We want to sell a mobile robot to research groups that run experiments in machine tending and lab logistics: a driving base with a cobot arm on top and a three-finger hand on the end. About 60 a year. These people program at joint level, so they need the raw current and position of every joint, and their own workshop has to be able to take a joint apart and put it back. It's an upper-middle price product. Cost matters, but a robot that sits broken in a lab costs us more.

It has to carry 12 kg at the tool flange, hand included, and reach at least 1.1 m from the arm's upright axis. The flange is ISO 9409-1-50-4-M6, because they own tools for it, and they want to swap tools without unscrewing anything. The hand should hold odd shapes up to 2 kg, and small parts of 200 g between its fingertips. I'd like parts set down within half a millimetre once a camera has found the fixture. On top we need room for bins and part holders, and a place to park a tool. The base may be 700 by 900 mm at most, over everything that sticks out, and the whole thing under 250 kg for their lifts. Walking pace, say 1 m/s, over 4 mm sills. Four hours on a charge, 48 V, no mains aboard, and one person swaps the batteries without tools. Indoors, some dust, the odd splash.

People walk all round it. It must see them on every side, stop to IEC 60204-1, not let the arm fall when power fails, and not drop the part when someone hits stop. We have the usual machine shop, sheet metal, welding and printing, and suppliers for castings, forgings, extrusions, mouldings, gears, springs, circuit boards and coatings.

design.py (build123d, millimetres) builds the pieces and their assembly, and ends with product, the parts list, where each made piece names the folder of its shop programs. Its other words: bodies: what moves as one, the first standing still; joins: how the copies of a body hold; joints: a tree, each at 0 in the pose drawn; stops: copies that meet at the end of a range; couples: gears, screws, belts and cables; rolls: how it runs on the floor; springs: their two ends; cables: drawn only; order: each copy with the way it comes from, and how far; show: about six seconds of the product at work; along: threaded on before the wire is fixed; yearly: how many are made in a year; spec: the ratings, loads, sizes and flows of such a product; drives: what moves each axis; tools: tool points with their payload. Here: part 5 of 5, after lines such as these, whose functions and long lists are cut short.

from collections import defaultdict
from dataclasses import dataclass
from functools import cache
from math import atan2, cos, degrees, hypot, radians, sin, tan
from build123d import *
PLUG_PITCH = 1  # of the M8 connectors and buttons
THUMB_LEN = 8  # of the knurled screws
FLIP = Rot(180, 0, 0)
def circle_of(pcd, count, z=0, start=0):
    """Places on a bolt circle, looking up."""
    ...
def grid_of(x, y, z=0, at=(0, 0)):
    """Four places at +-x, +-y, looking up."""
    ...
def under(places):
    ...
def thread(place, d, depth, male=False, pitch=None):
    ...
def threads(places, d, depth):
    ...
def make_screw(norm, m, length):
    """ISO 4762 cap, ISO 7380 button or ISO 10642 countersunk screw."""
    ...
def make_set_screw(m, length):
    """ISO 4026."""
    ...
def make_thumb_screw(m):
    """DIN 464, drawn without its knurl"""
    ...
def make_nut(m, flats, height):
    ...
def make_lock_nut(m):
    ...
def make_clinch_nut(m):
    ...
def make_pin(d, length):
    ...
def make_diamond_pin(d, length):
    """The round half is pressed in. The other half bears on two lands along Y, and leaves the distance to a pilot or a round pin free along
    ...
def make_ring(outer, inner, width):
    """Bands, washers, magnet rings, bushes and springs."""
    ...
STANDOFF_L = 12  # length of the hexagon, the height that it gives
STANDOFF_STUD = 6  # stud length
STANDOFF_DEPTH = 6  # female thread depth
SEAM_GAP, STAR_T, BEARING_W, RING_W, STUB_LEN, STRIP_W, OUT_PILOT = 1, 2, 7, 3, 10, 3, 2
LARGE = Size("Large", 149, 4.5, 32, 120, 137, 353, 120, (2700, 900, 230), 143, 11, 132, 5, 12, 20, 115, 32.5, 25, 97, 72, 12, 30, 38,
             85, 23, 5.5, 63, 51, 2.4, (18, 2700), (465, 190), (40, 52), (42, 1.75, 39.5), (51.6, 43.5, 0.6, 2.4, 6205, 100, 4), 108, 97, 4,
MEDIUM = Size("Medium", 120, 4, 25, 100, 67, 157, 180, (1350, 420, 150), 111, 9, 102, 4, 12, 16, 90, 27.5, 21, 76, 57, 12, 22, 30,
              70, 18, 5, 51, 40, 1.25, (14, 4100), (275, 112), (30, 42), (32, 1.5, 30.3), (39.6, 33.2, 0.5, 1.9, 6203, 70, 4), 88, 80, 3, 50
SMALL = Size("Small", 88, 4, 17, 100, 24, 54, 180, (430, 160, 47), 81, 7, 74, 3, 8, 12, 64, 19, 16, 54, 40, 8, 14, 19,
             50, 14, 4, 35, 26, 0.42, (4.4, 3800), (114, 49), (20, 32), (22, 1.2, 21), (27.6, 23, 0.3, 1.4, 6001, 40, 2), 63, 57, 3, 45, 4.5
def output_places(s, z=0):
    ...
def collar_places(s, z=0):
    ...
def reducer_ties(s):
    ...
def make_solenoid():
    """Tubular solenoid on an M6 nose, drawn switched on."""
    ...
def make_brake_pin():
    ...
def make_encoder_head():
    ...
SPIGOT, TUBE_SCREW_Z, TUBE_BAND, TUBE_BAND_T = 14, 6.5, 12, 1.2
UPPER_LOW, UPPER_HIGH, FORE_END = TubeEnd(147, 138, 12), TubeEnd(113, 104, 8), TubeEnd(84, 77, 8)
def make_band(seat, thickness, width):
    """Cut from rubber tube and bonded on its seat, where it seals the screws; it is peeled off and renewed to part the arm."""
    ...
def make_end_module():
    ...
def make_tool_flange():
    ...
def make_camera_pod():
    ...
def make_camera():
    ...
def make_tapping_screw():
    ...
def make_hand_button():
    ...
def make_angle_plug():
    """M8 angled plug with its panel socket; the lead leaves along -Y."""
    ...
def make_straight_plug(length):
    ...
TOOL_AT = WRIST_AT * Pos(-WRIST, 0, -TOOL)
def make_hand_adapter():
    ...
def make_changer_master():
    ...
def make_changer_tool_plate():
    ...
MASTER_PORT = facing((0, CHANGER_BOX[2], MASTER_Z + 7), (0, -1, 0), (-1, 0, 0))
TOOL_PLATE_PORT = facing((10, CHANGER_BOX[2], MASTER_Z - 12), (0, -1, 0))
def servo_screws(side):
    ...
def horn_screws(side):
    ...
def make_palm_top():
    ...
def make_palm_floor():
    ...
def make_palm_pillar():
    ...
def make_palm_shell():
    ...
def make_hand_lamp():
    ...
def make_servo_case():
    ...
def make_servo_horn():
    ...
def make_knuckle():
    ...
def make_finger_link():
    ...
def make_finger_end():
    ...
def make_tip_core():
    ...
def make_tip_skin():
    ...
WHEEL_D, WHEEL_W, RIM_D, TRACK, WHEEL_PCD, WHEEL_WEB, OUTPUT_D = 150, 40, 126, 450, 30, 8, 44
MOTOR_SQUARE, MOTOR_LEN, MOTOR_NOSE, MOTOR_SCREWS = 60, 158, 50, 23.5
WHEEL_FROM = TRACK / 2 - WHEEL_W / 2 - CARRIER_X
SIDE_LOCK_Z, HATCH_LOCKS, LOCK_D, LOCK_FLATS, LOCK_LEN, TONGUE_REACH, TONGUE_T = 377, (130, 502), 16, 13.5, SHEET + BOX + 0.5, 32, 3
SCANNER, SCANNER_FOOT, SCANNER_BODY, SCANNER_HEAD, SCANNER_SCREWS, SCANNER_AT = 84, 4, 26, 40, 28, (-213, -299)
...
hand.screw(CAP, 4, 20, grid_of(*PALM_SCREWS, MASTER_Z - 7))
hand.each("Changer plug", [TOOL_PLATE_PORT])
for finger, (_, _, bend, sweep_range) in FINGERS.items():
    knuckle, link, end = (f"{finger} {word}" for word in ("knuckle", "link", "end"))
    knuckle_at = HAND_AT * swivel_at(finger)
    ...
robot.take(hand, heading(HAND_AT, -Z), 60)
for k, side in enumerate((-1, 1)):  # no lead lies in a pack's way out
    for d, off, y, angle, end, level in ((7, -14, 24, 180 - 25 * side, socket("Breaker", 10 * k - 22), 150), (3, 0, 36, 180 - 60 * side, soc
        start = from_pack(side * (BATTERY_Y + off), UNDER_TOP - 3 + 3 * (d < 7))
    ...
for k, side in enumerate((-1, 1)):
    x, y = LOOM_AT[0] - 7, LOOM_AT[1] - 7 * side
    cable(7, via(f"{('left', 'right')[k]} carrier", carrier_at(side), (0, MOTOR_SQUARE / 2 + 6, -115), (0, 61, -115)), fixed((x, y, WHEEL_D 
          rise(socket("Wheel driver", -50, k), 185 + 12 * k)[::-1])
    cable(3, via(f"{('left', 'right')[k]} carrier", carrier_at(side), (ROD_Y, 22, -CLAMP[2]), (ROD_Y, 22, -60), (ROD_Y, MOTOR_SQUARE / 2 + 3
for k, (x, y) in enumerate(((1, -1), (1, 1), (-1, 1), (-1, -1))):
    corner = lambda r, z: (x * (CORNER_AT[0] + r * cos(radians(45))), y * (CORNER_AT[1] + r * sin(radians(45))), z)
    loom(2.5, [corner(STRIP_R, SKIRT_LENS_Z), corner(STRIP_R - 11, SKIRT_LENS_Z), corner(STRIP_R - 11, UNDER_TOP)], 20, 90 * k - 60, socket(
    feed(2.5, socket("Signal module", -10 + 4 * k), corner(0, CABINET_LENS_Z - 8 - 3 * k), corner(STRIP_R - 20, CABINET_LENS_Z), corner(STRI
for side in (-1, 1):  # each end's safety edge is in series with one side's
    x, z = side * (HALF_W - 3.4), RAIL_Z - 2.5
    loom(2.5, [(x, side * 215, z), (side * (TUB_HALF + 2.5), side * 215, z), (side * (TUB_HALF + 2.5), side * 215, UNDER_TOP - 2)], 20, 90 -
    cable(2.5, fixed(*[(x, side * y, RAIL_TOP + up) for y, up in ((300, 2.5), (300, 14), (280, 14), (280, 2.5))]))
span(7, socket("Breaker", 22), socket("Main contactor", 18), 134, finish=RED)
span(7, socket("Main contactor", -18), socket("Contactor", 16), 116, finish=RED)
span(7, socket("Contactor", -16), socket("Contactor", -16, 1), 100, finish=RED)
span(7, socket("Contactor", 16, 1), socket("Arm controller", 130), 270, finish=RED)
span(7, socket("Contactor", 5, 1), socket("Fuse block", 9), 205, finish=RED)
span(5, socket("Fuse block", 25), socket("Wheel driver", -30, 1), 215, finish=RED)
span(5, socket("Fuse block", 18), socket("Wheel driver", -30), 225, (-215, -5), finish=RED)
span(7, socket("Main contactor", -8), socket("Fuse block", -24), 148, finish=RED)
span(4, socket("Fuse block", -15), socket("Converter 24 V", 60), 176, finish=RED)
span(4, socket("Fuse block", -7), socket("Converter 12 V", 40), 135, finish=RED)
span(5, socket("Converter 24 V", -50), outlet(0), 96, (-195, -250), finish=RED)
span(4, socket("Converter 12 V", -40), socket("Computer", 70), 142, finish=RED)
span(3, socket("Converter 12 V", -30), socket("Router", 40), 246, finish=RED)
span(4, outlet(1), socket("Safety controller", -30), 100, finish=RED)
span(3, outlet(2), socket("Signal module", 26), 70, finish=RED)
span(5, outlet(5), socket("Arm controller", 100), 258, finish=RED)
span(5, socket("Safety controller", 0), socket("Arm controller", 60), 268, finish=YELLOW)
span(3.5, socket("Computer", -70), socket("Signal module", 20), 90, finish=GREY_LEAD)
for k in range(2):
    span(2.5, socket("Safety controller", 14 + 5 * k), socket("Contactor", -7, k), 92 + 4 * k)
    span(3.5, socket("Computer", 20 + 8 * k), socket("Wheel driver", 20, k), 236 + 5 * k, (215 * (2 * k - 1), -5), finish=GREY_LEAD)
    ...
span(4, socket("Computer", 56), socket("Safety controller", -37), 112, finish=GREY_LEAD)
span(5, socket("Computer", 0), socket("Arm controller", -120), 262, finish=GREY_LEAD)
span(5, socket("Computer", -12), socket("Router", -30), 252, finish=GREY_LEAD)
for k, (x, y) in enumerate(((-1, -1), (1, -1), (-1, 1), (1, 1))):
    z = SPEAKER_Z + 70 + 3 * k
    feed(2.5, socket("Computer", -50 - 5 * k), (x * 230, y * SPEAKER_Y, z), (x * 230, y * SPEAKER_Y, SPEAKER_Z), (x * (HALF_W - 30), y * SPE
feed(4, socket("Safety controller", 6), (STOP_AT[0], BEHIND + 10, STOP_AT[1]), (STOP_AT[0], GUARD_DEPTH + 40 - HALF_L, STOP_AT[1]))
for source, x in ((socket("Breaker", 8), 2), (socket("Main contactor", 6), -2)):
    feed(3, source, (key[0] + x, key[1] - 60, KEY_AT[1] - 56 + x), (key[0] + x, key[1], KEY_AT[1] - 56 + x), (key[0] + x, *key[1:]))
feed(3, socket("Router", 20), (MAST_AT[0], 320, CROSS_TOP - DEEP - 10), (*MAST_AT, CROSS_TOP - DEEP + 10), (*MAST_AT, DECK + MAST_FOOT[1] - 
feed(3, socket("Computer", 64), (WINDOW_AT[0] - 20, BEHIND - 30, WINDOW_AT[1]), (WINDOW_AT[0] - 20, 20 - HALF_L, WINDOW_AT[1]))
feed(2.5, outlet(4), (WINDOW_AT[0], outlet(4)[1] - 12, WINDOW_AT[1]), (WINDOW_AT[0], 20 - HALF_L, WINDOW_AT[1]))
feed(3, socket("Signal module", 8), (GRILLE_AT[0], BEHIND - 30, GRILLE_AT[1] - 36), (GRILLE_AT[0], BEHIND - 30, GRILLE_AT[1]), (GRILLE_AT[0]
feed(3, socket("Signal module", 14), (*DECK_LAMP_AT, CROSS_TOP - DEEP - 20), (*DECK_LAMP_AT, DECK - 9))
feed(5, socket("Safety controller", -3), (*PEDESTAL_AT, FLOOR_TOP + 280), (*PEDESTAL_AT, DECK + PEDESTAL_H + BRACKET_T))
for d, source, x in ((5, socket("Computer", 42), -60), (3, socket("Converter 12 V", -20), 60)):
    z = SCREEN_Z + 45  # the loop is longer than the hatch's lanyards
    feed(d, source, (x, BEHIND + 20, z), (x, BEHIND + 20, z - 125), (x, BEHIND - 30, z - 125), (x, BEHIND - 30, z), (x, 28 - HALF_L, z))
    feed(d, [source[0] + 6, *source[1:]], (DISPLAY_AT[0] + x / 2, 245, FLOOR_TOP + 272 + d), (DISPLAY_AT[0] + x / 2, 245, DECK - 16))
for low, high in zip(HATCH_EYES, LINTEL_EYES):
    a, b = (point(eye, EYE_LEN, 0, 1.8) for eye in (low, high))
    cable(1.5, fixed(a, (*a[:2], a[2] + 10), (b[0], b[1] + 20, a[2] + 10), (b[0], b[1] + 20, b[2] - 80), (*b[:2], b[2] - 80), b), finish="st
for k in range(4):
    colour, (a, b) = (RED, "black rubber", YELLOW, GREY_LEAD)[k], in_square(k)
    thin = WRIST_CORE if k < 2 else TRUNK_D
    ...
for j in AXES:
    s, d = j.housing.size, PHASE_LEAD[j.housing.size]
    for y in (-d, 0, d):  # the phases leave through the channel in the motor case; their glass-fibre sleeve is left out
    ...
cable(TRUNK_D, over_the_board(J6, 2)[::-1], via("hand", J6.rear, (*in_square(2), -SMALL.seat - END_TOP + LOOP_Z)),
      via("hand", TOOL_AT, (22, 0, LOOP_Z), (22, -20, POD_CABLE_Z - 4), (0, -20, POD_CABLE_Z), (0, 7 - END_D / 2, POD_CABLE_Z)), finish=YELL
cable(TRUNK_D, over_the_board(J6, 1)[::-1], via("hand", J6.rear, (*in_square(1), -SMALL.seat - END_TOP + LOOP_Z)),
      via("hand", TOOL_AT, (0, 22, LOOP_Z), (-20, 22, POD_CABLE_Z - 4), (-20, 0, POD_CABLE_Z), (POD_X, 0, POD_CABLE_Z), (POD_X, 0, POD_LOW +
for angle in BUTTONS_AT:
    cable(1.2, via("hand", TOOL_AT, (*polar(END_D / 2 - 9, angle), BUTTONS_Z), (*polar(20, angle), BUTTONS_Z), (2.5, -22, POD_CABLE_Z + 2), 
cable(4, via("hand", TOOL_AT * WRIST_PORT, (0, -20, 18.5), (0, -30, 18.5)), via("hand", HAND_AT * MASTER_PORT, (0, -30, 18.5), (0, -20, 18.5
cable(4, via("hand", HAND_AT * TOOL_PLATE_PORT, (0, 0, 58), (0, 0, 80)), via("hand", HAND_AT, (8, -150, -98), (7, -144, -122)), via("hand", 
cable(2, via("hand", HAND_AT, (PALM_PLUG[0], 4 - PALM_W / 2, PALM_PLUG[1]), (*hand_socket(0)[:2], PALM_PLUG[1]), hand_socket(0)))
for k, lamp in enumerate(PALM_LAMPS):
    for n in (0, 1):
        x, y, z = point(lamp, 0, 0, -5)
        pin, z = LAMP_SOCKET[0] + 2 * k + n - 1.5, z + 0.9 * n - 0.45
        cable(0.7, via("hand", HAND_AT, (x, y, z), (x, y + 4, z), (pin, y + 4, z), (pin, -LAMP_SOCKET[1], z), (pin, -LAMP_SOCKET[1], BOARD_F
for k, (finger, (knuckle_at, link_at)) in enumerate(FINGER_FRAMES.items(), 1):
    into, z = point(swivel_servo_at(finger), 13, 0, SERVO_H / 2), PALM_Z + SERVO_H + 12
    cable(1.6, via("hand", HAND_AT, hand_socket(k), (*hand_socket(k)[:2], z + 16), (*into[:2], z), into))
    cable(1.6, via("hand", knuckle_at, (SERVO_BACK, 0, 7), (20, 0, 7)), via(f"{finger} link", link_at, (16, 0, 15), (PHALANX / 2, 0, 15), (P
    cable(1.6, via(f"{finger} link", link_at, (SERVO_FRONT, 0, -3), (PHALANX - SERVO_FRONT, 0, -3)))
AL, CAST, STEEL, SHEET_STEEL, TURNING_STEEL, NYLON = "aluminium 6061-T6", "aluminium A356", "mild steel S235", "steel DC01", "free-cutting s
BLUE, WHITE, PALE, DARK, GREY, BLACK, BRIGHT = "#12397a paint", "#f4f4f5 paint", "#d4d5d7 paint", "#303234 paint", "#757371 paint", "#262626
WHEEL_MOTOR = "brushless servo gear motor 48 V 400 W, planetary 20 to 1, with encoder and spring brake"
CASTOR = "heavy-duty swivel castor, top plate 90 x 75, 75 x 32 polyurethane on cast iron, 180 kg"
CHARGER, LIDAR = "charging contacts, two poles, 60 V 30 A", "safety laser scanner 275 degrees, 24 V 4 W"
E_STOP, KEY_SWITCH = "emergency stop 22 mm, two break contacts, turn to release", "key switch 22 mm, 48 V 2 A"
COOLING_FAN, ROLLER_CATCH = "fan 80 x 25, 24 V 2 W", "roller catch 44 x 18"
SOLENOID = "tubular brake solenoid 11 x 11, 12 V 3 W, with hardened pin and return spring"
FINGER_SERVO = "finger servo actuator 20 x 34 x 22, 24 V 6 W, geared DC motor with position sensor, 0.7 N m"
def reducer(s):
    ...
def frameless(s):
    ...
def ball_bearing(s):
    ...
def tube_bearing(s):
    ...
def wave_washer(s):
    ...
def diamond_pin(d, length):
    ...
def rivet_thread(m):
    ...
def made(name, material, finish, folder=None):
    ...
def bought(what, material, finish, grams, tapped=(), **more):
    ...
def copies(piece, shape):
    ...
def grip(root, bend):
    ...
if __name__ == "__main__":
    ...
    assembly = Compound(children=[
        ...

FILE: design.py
        *copies("Upper tube band low", make_band(UPPER_LOW.od, TUBE_BAND_T, TUBE_BAND)),  # Upper tube band low
        *copies("Upper tube band high", make_band(UPPER_HIGH.od, TUBE_BAND_T, TUBE_BAND)),  # Upper tube band high
        *copies("Forearm band black", make_band(FORE_END.od, TUBE_BAND_T, TUBE_BAND)),  # Forearm band black
        *copies("Forearm band grey", make_band(FORE_END.od, TUBE_BAND_T, TUBE_BAND)),  # Forearm band grey
        *copies("Brake solenoid", make_solenoid()),  # Brake solenoid
        *copies("Brake pin", make_brake_pin()),  # Brake pin
        *copies("Encoder head", make_encoder_head()),  # Encoder head
        *copies("End module", make_end_module()),  # End module
        *copies("Tool flange", make_tool_flange()),  # Tool flange
        *copies("Camera pod", make_camera_pod()),  # Camera pod
        *copies("Camera", make_camera()),  # Camera
        *copies("Hand-guiding button", make_hand_button()),  # Hand-guiding button
        *copies("Angled plug", make_angle_plug()),  # Angled plug
        *copies("Changer plug", make_straight_plug(58)),  # Changer plug
        *copies("Palm plug", make_straight_plug(30)),  # Palm plug
        *copies("Panel nut M8", make_nut(8, 11, 2)),  # Panel nut M8
        *copies("Hand adapter", make_hand_adapter()),  # Hand adapter
        *copies("Changer master", make_changer_master()),  # Changer master
        *copies("Changer tool plate", make_changer_tool_plate()),  # Changer tool plate
        *copies("Palm top", make_palm_top()),  # Palm top
        *copies("Palm floor", make_palm_floor()),  # Palm floor
        *copies("Palm pillar", make_palm_pillar()),  # Palm pillar
        *copies("Palm shell", make_palm_shell()),  # Palm shell
        *copies("Hand lamp", make_hand_lamp()),  # Hand lamp
        *copies("Finger actuator", make_servo_case()),  # Finger actuator
        *copies("Finger actuator output", make_servo_horn()),  # Finger actuator output
        *copies("Knuckle", make_knuckle()),  # Knuckle
        *copies("Finger link", make_finger_link()),  # Finger link
        *copies("Finger end", make_finger_end()),  # Finger end
        *copies("Tip core", make_tip_core()),  # Tip core
        *copies("Finger tip", make_tip_skin()),  # Finger tip
        *copies("Washer M4", make_ring(9, 4.3, 0.8)),  # Washer M4
        *copies("Nut M3", make_nut(3, 5.5, 2.4)),  # Nut M3
        *copies("Lock nut M4", make_lock_nut(4)),  # Lock nut M4
        *copies("Lock nut M8", make_lock_nut(8)),  # Lock nut M8
        *copies("Clinch nut M3", make_clinch_nut(3)),  # Clinch nut M3
        *copies("Clinch nut M4", make_clinch_nut(4)),  # Clinch nut M4
        *copies("Dowel 6x24", make_pin(6, 24)),  # Dowel 6x24
        *copies("Dowel 4x10", make_pin(4, 10)),  # Dowel 4x10
        *copies("Dowel 3x8", make_pin(3, 8)),  # Dowel 3x8
        *copies("Diamond pin 6x24", make_diamond_pin(6, 24)),  # Diamond pin 6x24
        *copies("Diamond pin 6x10", make_diamond_pin(6, 10)),  # Diamond pin 6x10
        *copies("Diamond pin 5x12", make_diamond_pin(5, 12)),  # Diamond pin 5x12
        *copies("Diamond pin 4x10", make_diamond_pin(4, 10)),  # Diamond pin 4x10
        *copies("Diamond pin 3x8", make_diamond_pin(3, 8)),  # Diamond pin 3x8
        *copies("Thumb screw M4", make_thumb_screw(4)),  # Thumb screw M4
        *copies("Thumb screw M5", make_thumb_screw(5)),  # Thumb screw M5
        *copies("Set screw M2.5x5", make_set_screw(2.5, 5)),  # Set screw M2.5x5
        *copies("Set screw M3x6", make_set_screw(3, 6)),  # Set screw M3x6

        *copies("Set screw M3x8", make_set_screw(3, 8)),  # Set screw M3x8
        *copies("Tapping screw", make_tapping_screw()),  # Tapping screw
        *copies("Countersunk screw M3x8", make_screw("ISO10642", 3, 8)),  # Countersunk screw M3x8
        *copies("Countersunk screw M3x10", make_screw("ISO10642", 3, 10)),  # Countersunk screw M3x10
        *copies("Countersunk screw M3x12", make_screw("ISO10642", 3, 12)),  # Countersunk screw M3x12
        *copies("Countersunk screw M4x10", make_screw("ISO10642", 4, 10)),  # Countersunk screw M4x10
        *copies("Countersunk screw M4x12", make_screw("ISO10642", 4, 12)),  # Countersunk screw M4x12
        *copies("Countersunk screw M4x20", make_screw("ISO10642", 4, 20)),  # Countersunk screw M4x20
        *copies("Countersunk screw M5x20", make_screw("ISO10642", 5, 20)),  # Countersunk screw M5x20
        *copies("Countersunk screw M5x25", make_screw("ISO10642", 5, 25)),  # Countersunk screw M5x25
        *copies("Countersunk screw M8x40", make_screw("ISO10642", 8, 40)),  # Countersunk screw M8x40
        *copies("Cap screw M2x6", make_screw("ISO4762", 2, 6)),  # Cap screw M2x6
        *copies("Cap screw M2x8", make_screw("ISO4762", 2, 8)),  # Cap screw M2x8
        *copies("Cap screw M2x12", make_screw("ISO4762", 2, 12)),  # Cap screw M2x12
        *copies("Cap screw M2.5x6", make_screw("ISO4762", 2.5, 6)),  # Cap screw M2.5x6
        *copies("Cap screw M2.5x12", make_screw("ISO4762", 2.5, 12)),  # Cap screw M2.5x12
        *copies("Cap screw M3x6", make_screw("ISO4762", 3, 6)),  # Cap screw M3x6
        *copies("Cap screw M3x10", make_screw("ISO4762", 3, 10)),  # Cap screw M3x10
        *copies("Cap screw M3x12", make_screw("ISO4762", 3, 12)),  # Cap screw M3x12
        *copies("Cap screw M3x16", make_screw("ISO4762", 3, 16)),  # Cap screw M3x16
        *copies("Cap screw M3x45", make_screw("ISO4762", 3, 45)),  # Cap screw M3x45
        *copies("Cap screw M3x50", make_screw("ISO4762", 3, 50)),  # Cap screw M3x50
        *copies("Cap screw M4x8", make_screw("ISO4762", 4, 8)),  # Cap screw M4x8
        *copies("Cap screw M4x12", make_screw("ISO4762", 4, 12)),  # Cap screw M4x12
        *copies("Cap screw M4x16", make_screw("ISO4762", 4, 16)),  # Cap screw M4x16
        *copies("Cap screw M4x20", make_screw("ISO4762", 4, 20)),  # Cap screw M4x20
        *copies("Cap screw M4x25", make_screw("ISO4762", 4, 25)),  # Cap screw M4x25
        *copies("Cap screw M4x45", make_screw("ISO4762", 4, 45)),  # Cap screw M4x45
        *copies("Cap screw M4x60", make_screw("ISO4762", 4, 60)),  # Cap screw M4x60
        *copies("Cap screw M5x16", make_screw("ISO4762", 5, 16)),  # Cap screw M5x16
        *copies("Cap screw M5x20", make_screw("ISO4762", 5, 20)),  # Cap screw M5x20
        *copies("Cap screw M5x40", make_screw("ISO4762", 5, 40)),  # Cap screw M5x40
        *copies("Cap screw M6x16", make_screw("ISO4762", 6, 16)),  # Cap screw M6x16
        *copies("Cap screw M6x20", make_screw("ISO4762", 6, 20)),  # Cap screw M6x20
        *copies("Cap screw M8x20", make_screw("ISO4762", 8, 20)),  # Cap screw M8x20
        *copies("Cap screw M10x20", make_screw("ISO4762", 10, 20)),  # Cap screw M10x20
        *copies("Cap screw M10x35", make_screw("ISO4762", 10, 35)),  # Cap screw M10x35
        *copies("Cap screw M10x100", make_screw("ISO4762", 10, 100)),  # Cap screw M10x100
        *copies("Button screw M3x6", make_screw("ISO7380", 3, 6)),  # Button screw M3x6
        *copies("Button screw M3x8", make_screw("ISO7380", 3, 8)),  # Button screw M3x8
        *copies("Button screw M3x10", make_screw("ISO7380", 3, 10)),  # Button screw M3x10
        *copies("Button screw M4x8", make_screw("ISO7380", 4, 8)),  # Button screw M4x8
        *copies("Button screw M4x12", make_screw("ISO7380", 4, 12)),  # Button screw M4x12
        *copies("Button screw M4x35", make_screw("ISO7380", 4, 35)),  # Button screw M4x35
        *copies("Button screw M6x16", make_screw("ISO7380", 6, 16)),  # Button screw M6x16
    ])

product = {
    "name": "Mobile manipulator with six-axis cobot arm and three-finger hand",
    "yearly": 60,
    "pieces": {
        "Chassis tub": made("Chassis tub", STEEL, DARK),
        "Top plate": made("Top plate", STEEL, BLUE),
        "Bumper rail": made("Bumper rail", STEEL, DARK),
        "Latch keeper": made("Latch keeper", SHEET_STEEL, "zinc steel"),
        "Rail post": made("Rail post", TURNING_STEEL, "zinc steel"),
        "Rail hanger": made("Rail hanger", STEEL, BLUE),
        "Base pillar": made("Base pillar", TURNING_STEEL, "zinc steel"),
        "Cabinet post": made("Cabinet post", TURNING_STEEL, "blackened steel"),
        "Beam sleeve": made("Beam sleeve", STEEL, DARK),
        "Guide rod": made("Guide rod", "steel C45", "hard chrome"),
        "Wheel carrier": made("Wheel carrier", AL, BRIGHT),
        "Wheel hub": made("Wheel hub", AL, BRIGHT),
        "Wheel spring": made("Wheel spring", "spring steel", "blackened steel"),
        "Guide bush": bought("sintered bronze flanged bush 12 x 16 x 20, flange 22 x 2", "bronze", "bronze", 14),
        "Rod clamp": bought("electric rod clamp for a 12 mm rod, closed by springs, holds 600 N, 24 V 8 W, with a switch that shows it shut", "steel", "blackened steel", 480),
        "Wheel motor": bought(WHEEL_MOTOR, "steel", "black paint", 3300, threads(grid_of(MOTOR_SCREWS, MOTOR_SCREWS), 5, 12)),
        "Wheel motor output": bought(WHEEL_MOTOR, "steel", "steel", 400, threads(circle_of(WHEEL_PCD, 6, WHEEL_FROM + 2), 6, 14)),
        "Tyre": bought("polyurethane tyre 150 x 40 x 126 for bonding", "polyurethane", "#8a4a1e rubber", 560),
        "Castor plate": bought(CASTOR, "zinc steel", "zinc steel", 270),
        "Castor fork": bought(CASTOR, "zinc steel", "zinc steel", 340),
        "Castor wheel": bought(CASTOR, "polyurethane", "grey", 390),
        "Battery": bought("lithium iron phosphate battery 48 V 20 Ah with protection board, thermistor, 40 A fuse, switched charge port, CAN and handle", "steel", "black paint", 10500),
        "Battery slide": made("Battery slide", AL, BRIGHT),
        "Grommet 6": bought("rubber grommet 56 x 6", "rubber EPDM", "black rubber", 8),
        "Grommet 5": bought("rubber grommet 56 x 5", "rubber EPDM", "black rubber", 8),
        "Tub grommet": bought("rubber grommet 20 x 5", "rubber EPDM", "black rubber", 2),
        "Deck grommet": bought("rubber grommet 20 x 4", "rubber EPDM", "black rubber", 2),
        "Antenna bush": bought("rubber cable sleeve 10 x 20, with collar and barb", "rubber EPDM", "black rubber", 2),
        "Front skirt": made("Front skirt", SHEET_STEEL, BLUE),
        "Rear skirt": made("Rear skirt", SHEET_STEEL, BLUE),
        "Side door": made("Side door", SHEET_STEEL, BLUE),
        "Latch": bought("snap-in slam latch 25 x 42 with key", "plastic", "chrome", 22),
        "End bumper": bought("safety edge 20, 8k2, bent, 690 long", "rubber EPDM", "black rubber", 190),
        "Side bumper": bought("safety edge 20, 8k2, 581 long", "rubber EPDM", "black rubber", 160),
        "Corner lens": made("Corner lens", "resin", "white plastic"),
        "Light strip": bought("LED strip 24 V 1 W, self-adhesive, 80 long", "plastic", "white plastic", 3),
        "Charging block": bought(CHARGER, "plastic", "black plastic", 30),
        "Charging plate": bought(CHARGER, "copper", "copper", 24),
        "Cabinet floor": made("Cabinet floor", STEEL, DARK),
        "Floor rib": made("Floor rib", STEEL, DARK),
        "Rivet nut M3": bought("blind rivet nut M3, small countersunk head, grip 1 to 3, steel", "zinc steel", "zinc steel", 0.7, rivet_thread(3)),
        "Rivet nut M4": bought("blind rivet nut M4, small countersunk head, grip 1 to 3, steel", "zinc steel", "zinc steel", 1.1, rivet_thread(4)),
        "Rivet nut M5": bought("blind rivet nut M5, small countersunk head, grip 3 to 5, steel", "zinc steel", "zinc steel", 1.8, rivet_thread(5)),
        "Upright left": made("Upright left", STEEL, DARK),
        "Upright middle": made("Upright middle", STEEL, DARK),
        "Upright right": made("Upright right", STEEL, DARK),
        "Side rail": made("Side rail", STEEL, DARK),
        "Top rail": made("Top rail", STEEL, DARK),
        "Arm beam": made("Arm beam", STEEL, DARK),
        "Deck beam": made("Deck beam", STEEL, DARK),
        "End post": made("End post", STEEL, DARK),
        "Lintel": made("Lintel", STEEL, DARK),
        "End rail": made("End rail", STEEL, DARK),
        "Scanner foot": bought(LIDAR, "aluminium", "#e8c410 paint", 70),
        "Scanner": bought(LIDAR, "plastic", "black plastic", 600, threads(under(grid_of(SCANNER_SCREWS, SCANNER_SCREWS, SCANNER_FOOT)), 4, 9) + threads(scanner_side_screws((0, 90, 180)), 3, 8)),
        "Arm controller": bought(EQUIPMENT["Arm controller"][0], "steel", "dark grey paint", EQUIPMENT["Arm controller"][4]),
        "Wheel driver": bought(EQUIPMENT["Wheel driver"][0], "steel", "grey paint", EQUIPMENT["Wheel driver"][4]),
        "Converter 24 V": bought(EQUIPMENT["Converter 24 V"][0], "steel", "grey paint", EQUIPMENT["Converter 24 V"][4]),
        "Converter 12 V": bought(EQUIPMENT["Converter 12 V"][0], "steel", "grey paint", EQUIPMENT["Converter 12 V"][4]),
        "Computer": bought(EQUIPMENT["Computer"][0], "steel", "grey paint", EQUIPMENT["Computer"][4]),
        "Safety controller": bought(EQUIPMENT["Safety controller"][0], "plastic", "yellow plastic", EQUIPMENT["Safety controller"][4]),
        "Contactor": bought(EQUIPMENT["Contactor"][0], "plastic", "grey paint", EQUIPMENT["Contactor"][4]),
        "Main contactor": bought(EQUIPMENT["Main contactor"][0], "plastic", "grey paint", EQUIPMENT["Main contactor"][4]),
        "Signal module": bought(EQUIPMENT["Signal module"][0], "plastic", "grey paint", EQUIPMENT["Signal module"][4]),
        "Breaker": bought(EQUIPMENT["Breaker"][0], "plastic", "grey paint", EQUIPMENT["Breaker"][4]),
        "Fuse block": bought(EQUIPMENT["Fuse block"][0], "plastic", "grey paint", EQUIPMENT["Fuse block"][4]),
        "Router": bought(EQUIPMENT["Router"][0], "plastic", "grey paint", EQUIPMENT["Router"][4]),
        "Power board": made("Power board", "FR4", "green plastic"),
        "Large drive board": made("Large drive board", "FR4", "green plastic"),
        "Small drive board": made("Small drive board", "FR4", "green plastic"),
        "Large board bush": bought("snap-in edge bush 20 x 1.6", "rubber EPDM", "black rubber", 0.4),
        "Small board bush": bought("snap-in edge bush 12 x 1.6", "rubber EPDM", "black rubber", 0.2),
        "Board carrier": made("Board carrier", SHEET_STEEL, "zinc steel"),
        "Hand board": made("Hand board", "FR4", "green plastic"),
        "Standoff": bought("male-female hexagon standoff M3 x 12 + 6, 5.5 across flats, brass", "brass", "brass", 2.5, [thread(HERE, 3, STANDOFF_STUD, True), thread(Pos(0, 0, STANDOFF_L), 3, STANDOFF_DEPTH)]),
        "Front cover": made("Front cover", SHEET_STEEL, WHITE),
        "Rear cover": made("Rear cover", SHEET_STEEL, WHITE),
        "Side panel": made("Side panel", SHEET_STEEL, WHITE),
        "Hatch": made("Hatch", SHEET_STEEL, WHITE),
        "Hatch hook": made("Hatch hook", SHEET_STEEL, WHITE),
        "Lanyard eye": bought("eye 3.2 of a stainless wire lanyard 1.5 x 220", "stainless steel", "stainless steel", 1.3),
        "Side bar": made("Side bar", AL, PALE),
        "Lock tongue": made("Lock tongue", STEEL, "zinc steel"),
        "Speaker": bought("speaker 82 mm, 8 ohm 5 W", "plastic", "black plastic", 120),
        "Cam lock": bought("cam lock 16 x 32, 13.5 across flats, with key", "zinc", "chrome", 45, [thread(HERE, LOCK_D, LOCK_LEN, True, 1), thread(Pos(0, 0, -LOCK_LEN - TONGUE_T) * FLIP, 4, 10)]),
        "Panel nut M16": bought("panel nut M16 x 1", "steel", "zinc steel", 5, [thread(Pos(0, 0, 4), LOCK_D, 4, pitch=1)]),
        "Touch screen": bought("panel touch screen 11.3 inch, 12 V 10 W", "glass", "#1c1c1c plastic", 900),
        "Weld stud": bought("weld stud M3 x 8", "mild steel S235", "steel", 0.5, [thread(Pos(0, 0, 8), 3, 7, True)]),
        "Flange nut M3": bought("flange nut M3", "steel", "zinc steel", 0.6, [thread(Pos(0, 0, 3), 3, 3)]),
        "Stop guard": made("Stop guard", NYLON, "#f0a010 paint"),
        "Key well": made("Key well", NYLON, WHITE),
        "Stop switch": bought(E_STOP, "plastic", "#f0a010 plastic", 35, [thread(HERE, 22, 14, True, 1.5)]),
        "Stop button": bought(E_STOP, "plastic", "#d81e22 plastic", 9),
        "Key switch": bought(KEY_SWITCH, "plastic", "black plastic", 45, [thread(HERE, 22, 14, True, 1.5)]),
        "Switch key": bought(KEY_SWITCH, "steel", "steel", 8),
        "Switch nut": bought("panel nut M22 x 1.5", "plastic", "black plastic", 2, [thread(Pos(0, 0, 5), 22, 5, pitch=1.5)]),
        "Data link": bought("optical data link 24 V 2 W", "plastic", "#3a1c28 plastic", 50),
        "Buzzer grille": made("Buzzer grille", NYLON, "black plastic"),
        "Buzzer": bought("piezo buzzer 24 V 0.3 W, 40 x 8, self-adhesive", "plastic", "black plastic", 9),
        "Fan": bought(COOLING_FAN, "plastic", "black plastic", 60),
        "Fan rotor": bought(COOLING_FAN, "plastic", "black plastic", 22),
        "Fan guard": bought("stamped finger guard for an 80 mm fan", "steel", "zinc steel", 13),
        "Deck": made("Deck", AL, PALE),
        "Front deck": made("Front deck", AL, PALE),
        "Deck strap": made("Deck strap", AL, BRIGHT),
        "Arm plate": made("Arm plate", AL, BRIGHT),
        "Deck pocket": made("Deck pocket", NYLON, "white plastic"),
        "Grey nest": made("Grey nest", AL, "#9a9c9e aluminium", folder="nest"),
        "Black nest": made("Black nest", AL, BLACK, folder="nest"),
        "Deck display": bought("panel display 6 inch, 12 V 4 W", "glass", "#242424 plastic", 320),
        "Deck lamp": bought("snap-in pilot lamp 8 mm, 24 V 0.3 W", "plastic", "#4a6fa8 plastic", 1),
        "Mast": made("Mast", AL, "#9aa0a4 paint"),
        "Antenna": bought("flexible rubber antenna 2.4 and 5 GHz, 20 x 54, on an M10 stud", "rubber EPDM", "#9aa0a4 rubber", 28, [thread(HERE, 10, 12, True)]),
        "Fixture plate": made("Fixture plate", AL, PALE),
        "Fixture bin": made("Fixture bin", NYLON, "black plastic"),
        "Fixture well": made("Fixture well", NYLON, "black plastic"),
        "Locating stud": made("Locating stud", "stainless steel 303", "stainless steel"),
        "Catch": bought(ROLLER_CATCH, "zinc", "chrome", 20),
        "Catch roller": bought(ROLLER_CATCH, "brass", "brass", 1),
        "Stand base": made("Stand base", AL, BRIGHT),
        "Stand leg": made("Stand leg", AL, BRIGHT),
        "Stand top": made("Stand top", AL, BRIGHT),
        "Tool rest": made("Tool rest", AL, BLACK),
        "Pedestal": made("Pedestal", SHEET_STEEL, PALE),
        "Pedestal sleeve": made("Pedestal sleeve", SHEET_STEEL, PALE),
        "Scanner cradle": made("Scanner cradle", SHEET_STEEL, PALE),
        "Scanner roof": made("Scanner roof", SHEET_STEEL, PALE),
        "Spacer": bought("spacer sleeve 3.2 x 7 x 2", "aluminium", "aluminium", 0.2),
        "Foot": made("Foot", CAST, "polished aluminium"),
        "Port plug": bought("blanking plug 22", "rubber EPDM", "black rubber", 4),
        "Shoulder housing": made("Shoulder housing", CAST, GREY),
        "Upper arm root": made("Upper arm root", CAST, GREY),
        "Upper arm head": made("Upper arm head", CAST, GREY),
        "Forearm head": made("Forearm head", CAST, GREY),
        "Wrist housing": made("Wrist housing", CAST, GREY),
        "Upper tube": made("Upper tube", CAST, GREY),
        "Elbow": made("Elbow", CAST, GREY),
        "Forearm tube": made("Forearm tube", AL, GREY),
        "Large reducer case": bought(reducer(LARGE), "alloy steel", "grey steel", LARGE.gear_grams[0], threads(reducer_ties(LARGE), LARGE.tie_m, 12)),
        "Large reducer output": bought(reducer(LARGE), "bearing steel", "steel", LARGE.gear_grams[1], threads(output_places(LARGE), LARGE.m, 2.2 * LARGE.m + 1) + threads(collar_places(LARGE), 2, 5)),
        "Large reducer input": bought(reducer(LARGE), "alloy steel", "steel", LARGE.gear_grams[2]),
        "Large stator": bought(frameless(LARGE), "laminated silicon steel", "copper", LARGE.motor_grams[0]),
        "Large rotor": bought(frameless(LARGE), "steel ring with neodymium magnets", "nickel", LARGE.motor_grams[1]),
        "Large rotor shaft": made("Large rotor shaft", "steel C45", "steel"),
        "Large motor case": made("Large motor case", AL, BRIGHT),
        "Large rear plate": made("Large rear plate", AL, BRIGHT),
        "Large brake star": made("Large brake star", "steel C45", "blackened steel"),
        "Large wire tube": made("Large wire tube", AL, BRIGHT),
        "Large output flange": made("Large output flange", AL, BRIGHT),
        "Large cap": made("Large cap", NYLON, GREY),
        "Large wave washer": bought(wave_washer(LARGE), "spring steel", "bright steel", 2.85, flexible=True),
        "Large circlip": bought(f"shaft circlip DIN 471 {LARGE.clip[0]} x {LARGE.clip[1]}", "spring steel", "blackened steel", 6, flexible=True),
        "Large bearing outer ring": bought(ball_bearing(LARGE), "bearing steel", "steel", 20),
        "Large bearing inner ring": bought(ball_bearing(LARGE), "bearing steel", "steel", 13),
        "Large tube bearing outer ring": bought(tube_bearing(LARGE), "bearing steel", "steel", 4.3),
        "Large tube bearing inner ring": bought(tube_bearing(LARGE), "bearing steel", "steel", 2.7),
        "Large motor encoder ring": bought(f"magnetic encoder ring {LARGE.ring_d} x {LARGE.bearing[0]} on a press-fit steel hub, bore P6, incremental", "steel", "black plastic", 9),
        "Large output encoder ring": bought(f"magnetic encoder ring {LARGE.ring_d} x {LARGE.tube[2]} on a press-fit steel hub, bore P6, absolute", "steel", "black plastic", 20),
        "Large seam band": made("Large seam band", "rubber EPDM", "black rubber"),
        "Large seam strip": made("Large seam strip", "rubber EPDM", "#d6d8da rubber"),
        "Medium reducer case": bought(reducer(MEDIUM), "alloy steel", "grey steel", MEDIUM.gear_grams[0], threads(reducer_ties(MEDIUM), MEDIUM.tie_m, 12)),
        "Medium reducer output": bought(reducer(MEDIUM), "bearing steel", "steel", MEDIUM.gear_grams[1], threads(output_places(MEDIUM), MEDIUM.m, 2.2 * MEDIUM.m + 1) + threads(collar_places(MEDIUM), 2, 5)),
        "Medium reducer input": bought(reducer(MEDIUM), "alloy steel", "steel", MEDIUM.gear_grams[2]),
        "Medium stator": bought(frameless(MEDIUM), "laminated silicon steel", "copper", MEDIUM.motor_grams[0]),
        "Medium rotor": bought(frameless(MEDIUM), "steel ring with neodymium magnets", "nickel", MEDIUM.motor_grams[1]),
        "Medium rotor shaft": made("Medium rotor shaft", "steel C45", "steel"),
        "Medium motor case": made("Medium motor case", AL, BRIGHT),
        "Medium rear plate": made("Medium rear plate", AL, BRIGHT),
        "Medium brake star": made("Medium brake star", "steel C45", "blackened steel"),
        "Medium wire tube": made("Medium wire tube", AL, BRIGHT),
        "Medium output flange": made("Medium output flange", AL, BRIGHT),
        "Medium cap": made("Medium cap", NYLON, GREY),
        "Medium wave washer": bought(wave_washer(MEDIUM), "spring steel", "bright steel", 1.4, flexible=True),
        "Medium circlip": bought(f"shaft circlip DIN 471 {MEDIUM.clip[0]} x {MEDIUM.clip[1]}", "spring steel", "blackened steel", 3.5, flexible=True),
        "Medium bearing outer ring": bought(ball_bearing(MEDIUM), "bearing steel", "steel", 15),
        "Medium bearing inner ring": bought(ball_bearing(MEDIUM), "bearing steel", "steel", 10),
        "Medium tube bearing outer ring": bought(tube_bearing(MEDIUM), "bearing steel", "steel", 2.5),
        "Medium tube bearing inner ring": bought(tube_bearing(MEDIUM), "bearing steel", "steel", 1.5),
        "Medium motor encoder ring": bought(f"magnetic encoder ring {MEDIUM.ring_d} x {MEDIUM.bearing[0]} on a press-fit steel hub, bore P6, incremental", "steel", "black plastic", 7),
        "Medium output encoder ring": bought(f"magnetic encoder ring {MEDIUM.ring_d} x {MEDIUM.tube[2]} on a press-fit steel hub, bore P6, absolute", "steel", "black plastic", 14),
        "Medium seam band": made("Medium seam band", "rubber EPDM", "black rubber"),
        "Medium seam strip": made("Medium seam strip", "rubber EPDM", "#d6d8da rubber"),
        "Small reducer case": bought(reducer(SMALL), "alloy steel", "grey steel", SMALL.gear_grams[0], threads(reducer_ties(SMALL), SMALL.tie_m, 12)),
        "Small reducer output": bought(reducer(SMALL), "bearing steel", "steel", SMALL.gear_grams[1], threads(output_places(SMALL), SMALL.m, 2.2 * SMALL.m + 1) + threads(collar_places(SMALL), 2, 5)),
        "Small reducer input": bought(reducer(SMALL), "alloy steel", "steel", SMALL.gear_grams[2]),
        "Small stator": bought(frameless(SMALL), "laminated silicon steel", "copper", SMALL.motor_grams[0]),
        "Small rotor": bought(frameless(SMALL), "steel ring with neodymium magnets", "nickel", SMALL.motor_grams[1]),
        "Small rotor shaft": made("Small rotor shaft", "steel C45", "steel"),
        "Small motor case": made("Small motor case", AL, BRIGHT),
        "Small rear plate": made("Small rear plate", AL, BRIGHT),
        "Small brake star": made("Small brake star", "steel C45", "blackened steel"),
        "Small wire tube": made("Small wire tube", AL, BRIGHT),
        "Small output flange": made("Small output flange", AL, BRIGHT),
        "Small cap": made("Small cap", NYLON, GREY),
        "Small wave washer": bought(wave_washer(SMALL), "spring steel", "bright steel", 0.43, flexible=True),
        "Small circlip": bought(f"shaft circlip DIN 471 {SMALL.clip[0]} x {SMALL.clip[1]}", "spring steel", "blackened steel", 1.5, flexible=True),
        "Small bearing outer ring": bought(ball_bearing(SMALL), "bearing steel", "steel", 11),
        "Small bearing inner ring": bought(ball_bearing(SMALL), "bearing steel", "steel", 7),
        "Small tube bearing outer ring": bought(tube_bearing(SMALL), "bearing steel", "steel", 1.3),
        "Small tube bearing inner ring": bought(tube_bearing(SMALL), "bearing steel", "steel", 0.7),
        "Small motor encoder ring": bought(f"magnetic encoder ring {SMALL.ring_d} x {SMALL.bearing[0]} on a press-fit steel hub, bore P6, incremental", "steel", "black plastic", 5),
        "Small output encoder ring": bought(f"magnetic encoder ring {SMALL.ring_d} x {SMALL.tube[2]} on a press-fit steel hub, bore P6, absolute", "steel", "black plastic", 8),
        "Small seam band": made("Small seam band", "rubber EPDM", "black rubber"),
        "Small seam strip": made("Small seam strip", "rubber EPDM", "#d6d8da rubber"),
        "Upper tube band low": made("Upper tube band low", "rubber EPDM", "black rubber"),
        "Upper tube band high": made("Upper tube band high", "rubber EPDM", "black rubber"),
        "Forearm band black": made("Forearm band black", "rubber EPDM", "black rubber", folder="forearm_band"),
        "Forearm band grey": made("Forearm band grey", "rubber EPDM", "#757371 rubber", folder="forearm_band"),
        "Brake solenoid": bought(SOLENOID, "steel", "zinc steel", 7, [thread(HERE, 6, BEARING_W + 1, True)]),
        "Brake pin": bought(SOLENOID, "hardened steel", "steel", 1.2),
        "Encoder head": bought("magnetic encoder head for two rings, 5 V 0.5 W, BiSS-C", "plastic", "black plastic", 3),
        "End module": made("End module", AL, "polished aluminium"),
        "Tool flange": made("Tool flange", AL, "polished aluminium"),
        "Camera pod": made("Camera pod", NYLON, "#c9cbcd paint"),
        "Camera": bought("colour camera 5 megapixels with ring light, 24 V 5 W", "plastic", "black plastic", 95),
        "Hand-guiding button": bought("screw-in push button M8 x 1, 24 V", "plastic", "dark grey plastic", 1.5, [thread(HERE, 8, 9, True, PLUG_PITCH)]),
        "Angled plug": bought("M8 angled plug with panel socket, keyed, 8 poles", "plastic", "black plastic", 12, [thread(HERE, 8, 7, True, PLUG_PITCH)]),
        "Changer plug": bought("M8 straight plug with long boot, keyed, 4 poles", "plastic", "black plastic", 12, [thread(HERE, 8, 4, True, PLUG_PITCH)]),
        "Palm plug": bought("M8 straight plug with panel socket, keyed, 4 poles", "plastic", "black plastic", 7, [thread(HERE, 8, 4, True, PLUG_PITCH)]),
        "Panel nut M8": bought("panel nut M8 x 1", "brass", "nickel", 1, [thread(Pos(0, 0, 2), 8, 2, pitch=PLUG_PITCH)]),
        "Hand adapter": made("Hand adapter", AL, BLACK),
        "Changer master": bought("electric tool changer 72, robot side, 24 V 6 W", "aluminium", BLACK, 310, [thread(MASTER_PORT, 8, 8, pitch=PLUG_PITCH)]),
        "Changer tool plate": bought("tool changer 72, tool side", "aluminium", BLACK, 190, [thread(TOOL_PLATE_PORT, 8, 5, pitch=PLUG_PITCH)]),
        "Palm top": made("Palm top", AL, BLACK),
        "Palm floor": made("Palm floor", AL, BLACK),
        "Palm pillar": made("Palm pillar", AL, BLACK),
        "Palm shell": made("Palm shell", NYLON, "#2a2a2a paint"),
        "Hand lamp": bought("panel LED 3 mm, 2 V 0.01 W", "plastic", "white plastic", 0.2),
        "Finger actuator": bought(FINGER_SERVO, "aluminium", "#2a2a2a plastic", 24, threads(servo_screws(1) + servo_screws(-1), 2, 5)),
        "Finger actuator output": bought(FINGER_SERVO, "steel", "blackened steel", 6, threads(horn_screws(1) + horn_screws(-1), 2, 5)),
        "Knuckle": made("Knuckle", AL, BLACK),
        "Finger link": made("Finger link", AL, BLACK),
        "Finger end": made("Finger end", AL, BLACK),
        "Tip core": made("Tip core", AL, BRIGHT),
        "Finger tip": made("Finger tip", "silicone", "#cfcfcf rubber"),
        "Washer M4": {"bought": "ISO7089 M4"},
        "Nut M3": {"bought": "ISO4032 M3"},
        "Lock nut M4": {"bought": "ISO10511 M4"},
        "Lock nut M8": {"bought": "ISO7040 M8"},
        "Clinch nut M3": {"bought": "CLINCH M3"},
        "Clinch nut M4": {"bought": "CLINCH M4"},
        "Dowel 6x24": {"bought": "ISO2338 6x24"},
        "Dowel 4x10": {"bought": "ISO2338 4x10"},
        "Dowel 3x8": {"bought": "ISO2338 3x8"},
        "Diamond pin 6x24": bought(diamond_pin(6, 24), "hardened steel", "steel", 4.2),
        "Diamond pin 6x10": bought(diamond_pin(6, 10), "hardened steel", "steel", 1.75),
        "Diamond pin 5x12": bought(diamond_pin(5, 12), "hardened steel", "steel", 1.5),
        "Diamond pin 4x10": bought(diamond_pin(4, 10), "hardened steel", "steel", 0.8),
        "Diamond pin 3x8": bought(diamond_pin(3, 8), "hardened steel", "steel", 0.35),
        "Thumb screw M4": bought("knurled thumb screw M4 x 8, with collar, head 16 x 9.5", "stainless steel 303", "stainless steel", 8.5, [thread(HERE, 4, THUMB_LEN, True)]),
        "Thumb screw M5": bought("knurled thumb screw M5 x 8, with collar, head 20 x 11.5", "stainless steel 303", "stainless steel", 15.2, [thread(HERE, 5, THUMB_LEN, True)]),
        "Tapping screw": {"bought": "TAPPING 2.9x9.5"},

        **{piece: {"bought": f"{norm} M{m}x{length}"} for piece, (norm, m, length) in SCREWS.items()},
    },
    "bodies": dict(BODIES),
    "joins": JOINS,
    "joints": JOINTS,
    "stops": STOPS,
    "couples": COUPLES,
    "springs": SPRINGS,
    "drives": DRIVES,
    # The arm carries 12 kg at the flange, less the hand and changer that are drawn; heavy parts take another tool on the changer.
    # This hand holds 2.5 kg in a wrapped grip and 0.3 kg between its tips; with 2.5 kg held out level, J4 and J5 bear 14 of their 24 N m.
    "tools": [{"on": "Tool flange-1", "at": point(TOOL_AT), "payload_kg": 10.5}],
    "rolls": {"along": [0, -1, 0], "wheels": [["left wheel", "Tyre-1"], ["right wheel", "Tyre-2"], *[[f"castor {n}", f"Castor wheel-{n}"] for n in range(1, 5)]]},
    "cables": CABLES,
    "order": robot.steps,
    "show": [
        {"move": {"J2": -8, "J3": -8, "J4": -13}, "seconds": 1.2},  # parked, as the arm is out
        {"move": {"J1": -20, "J2": 24, "J3": -22, "J4": 5, "J6": 60, "finger 1 swivel": -20, "finger 2 swivel": 20}, "seconds": 1.1},
        {"move": grip(75, -10), "seconds": 0.5},
        {"move": {"J1": 15, "J2": -25, "J3": -8, "J4": -30, "J5": -35}, "seconds": 1},
        {"move": {"J1": 116, "J2": -46, "J3": 14, "J4": -29, "J5": 0, "J6": -90}, "seconds": 1.1},
        {"move": {"J2": -44, "J3": 26, "J4": -15}, "seconds": 0.5},
        {"move": grip(60, -10), "seconds": 0.4},
        {"move": {"J2": -46, "J3": 14, "J4": -29}, "seconds": 0.5},
    ],
    "spec": {"grams": 190000, "volts": 48},
}
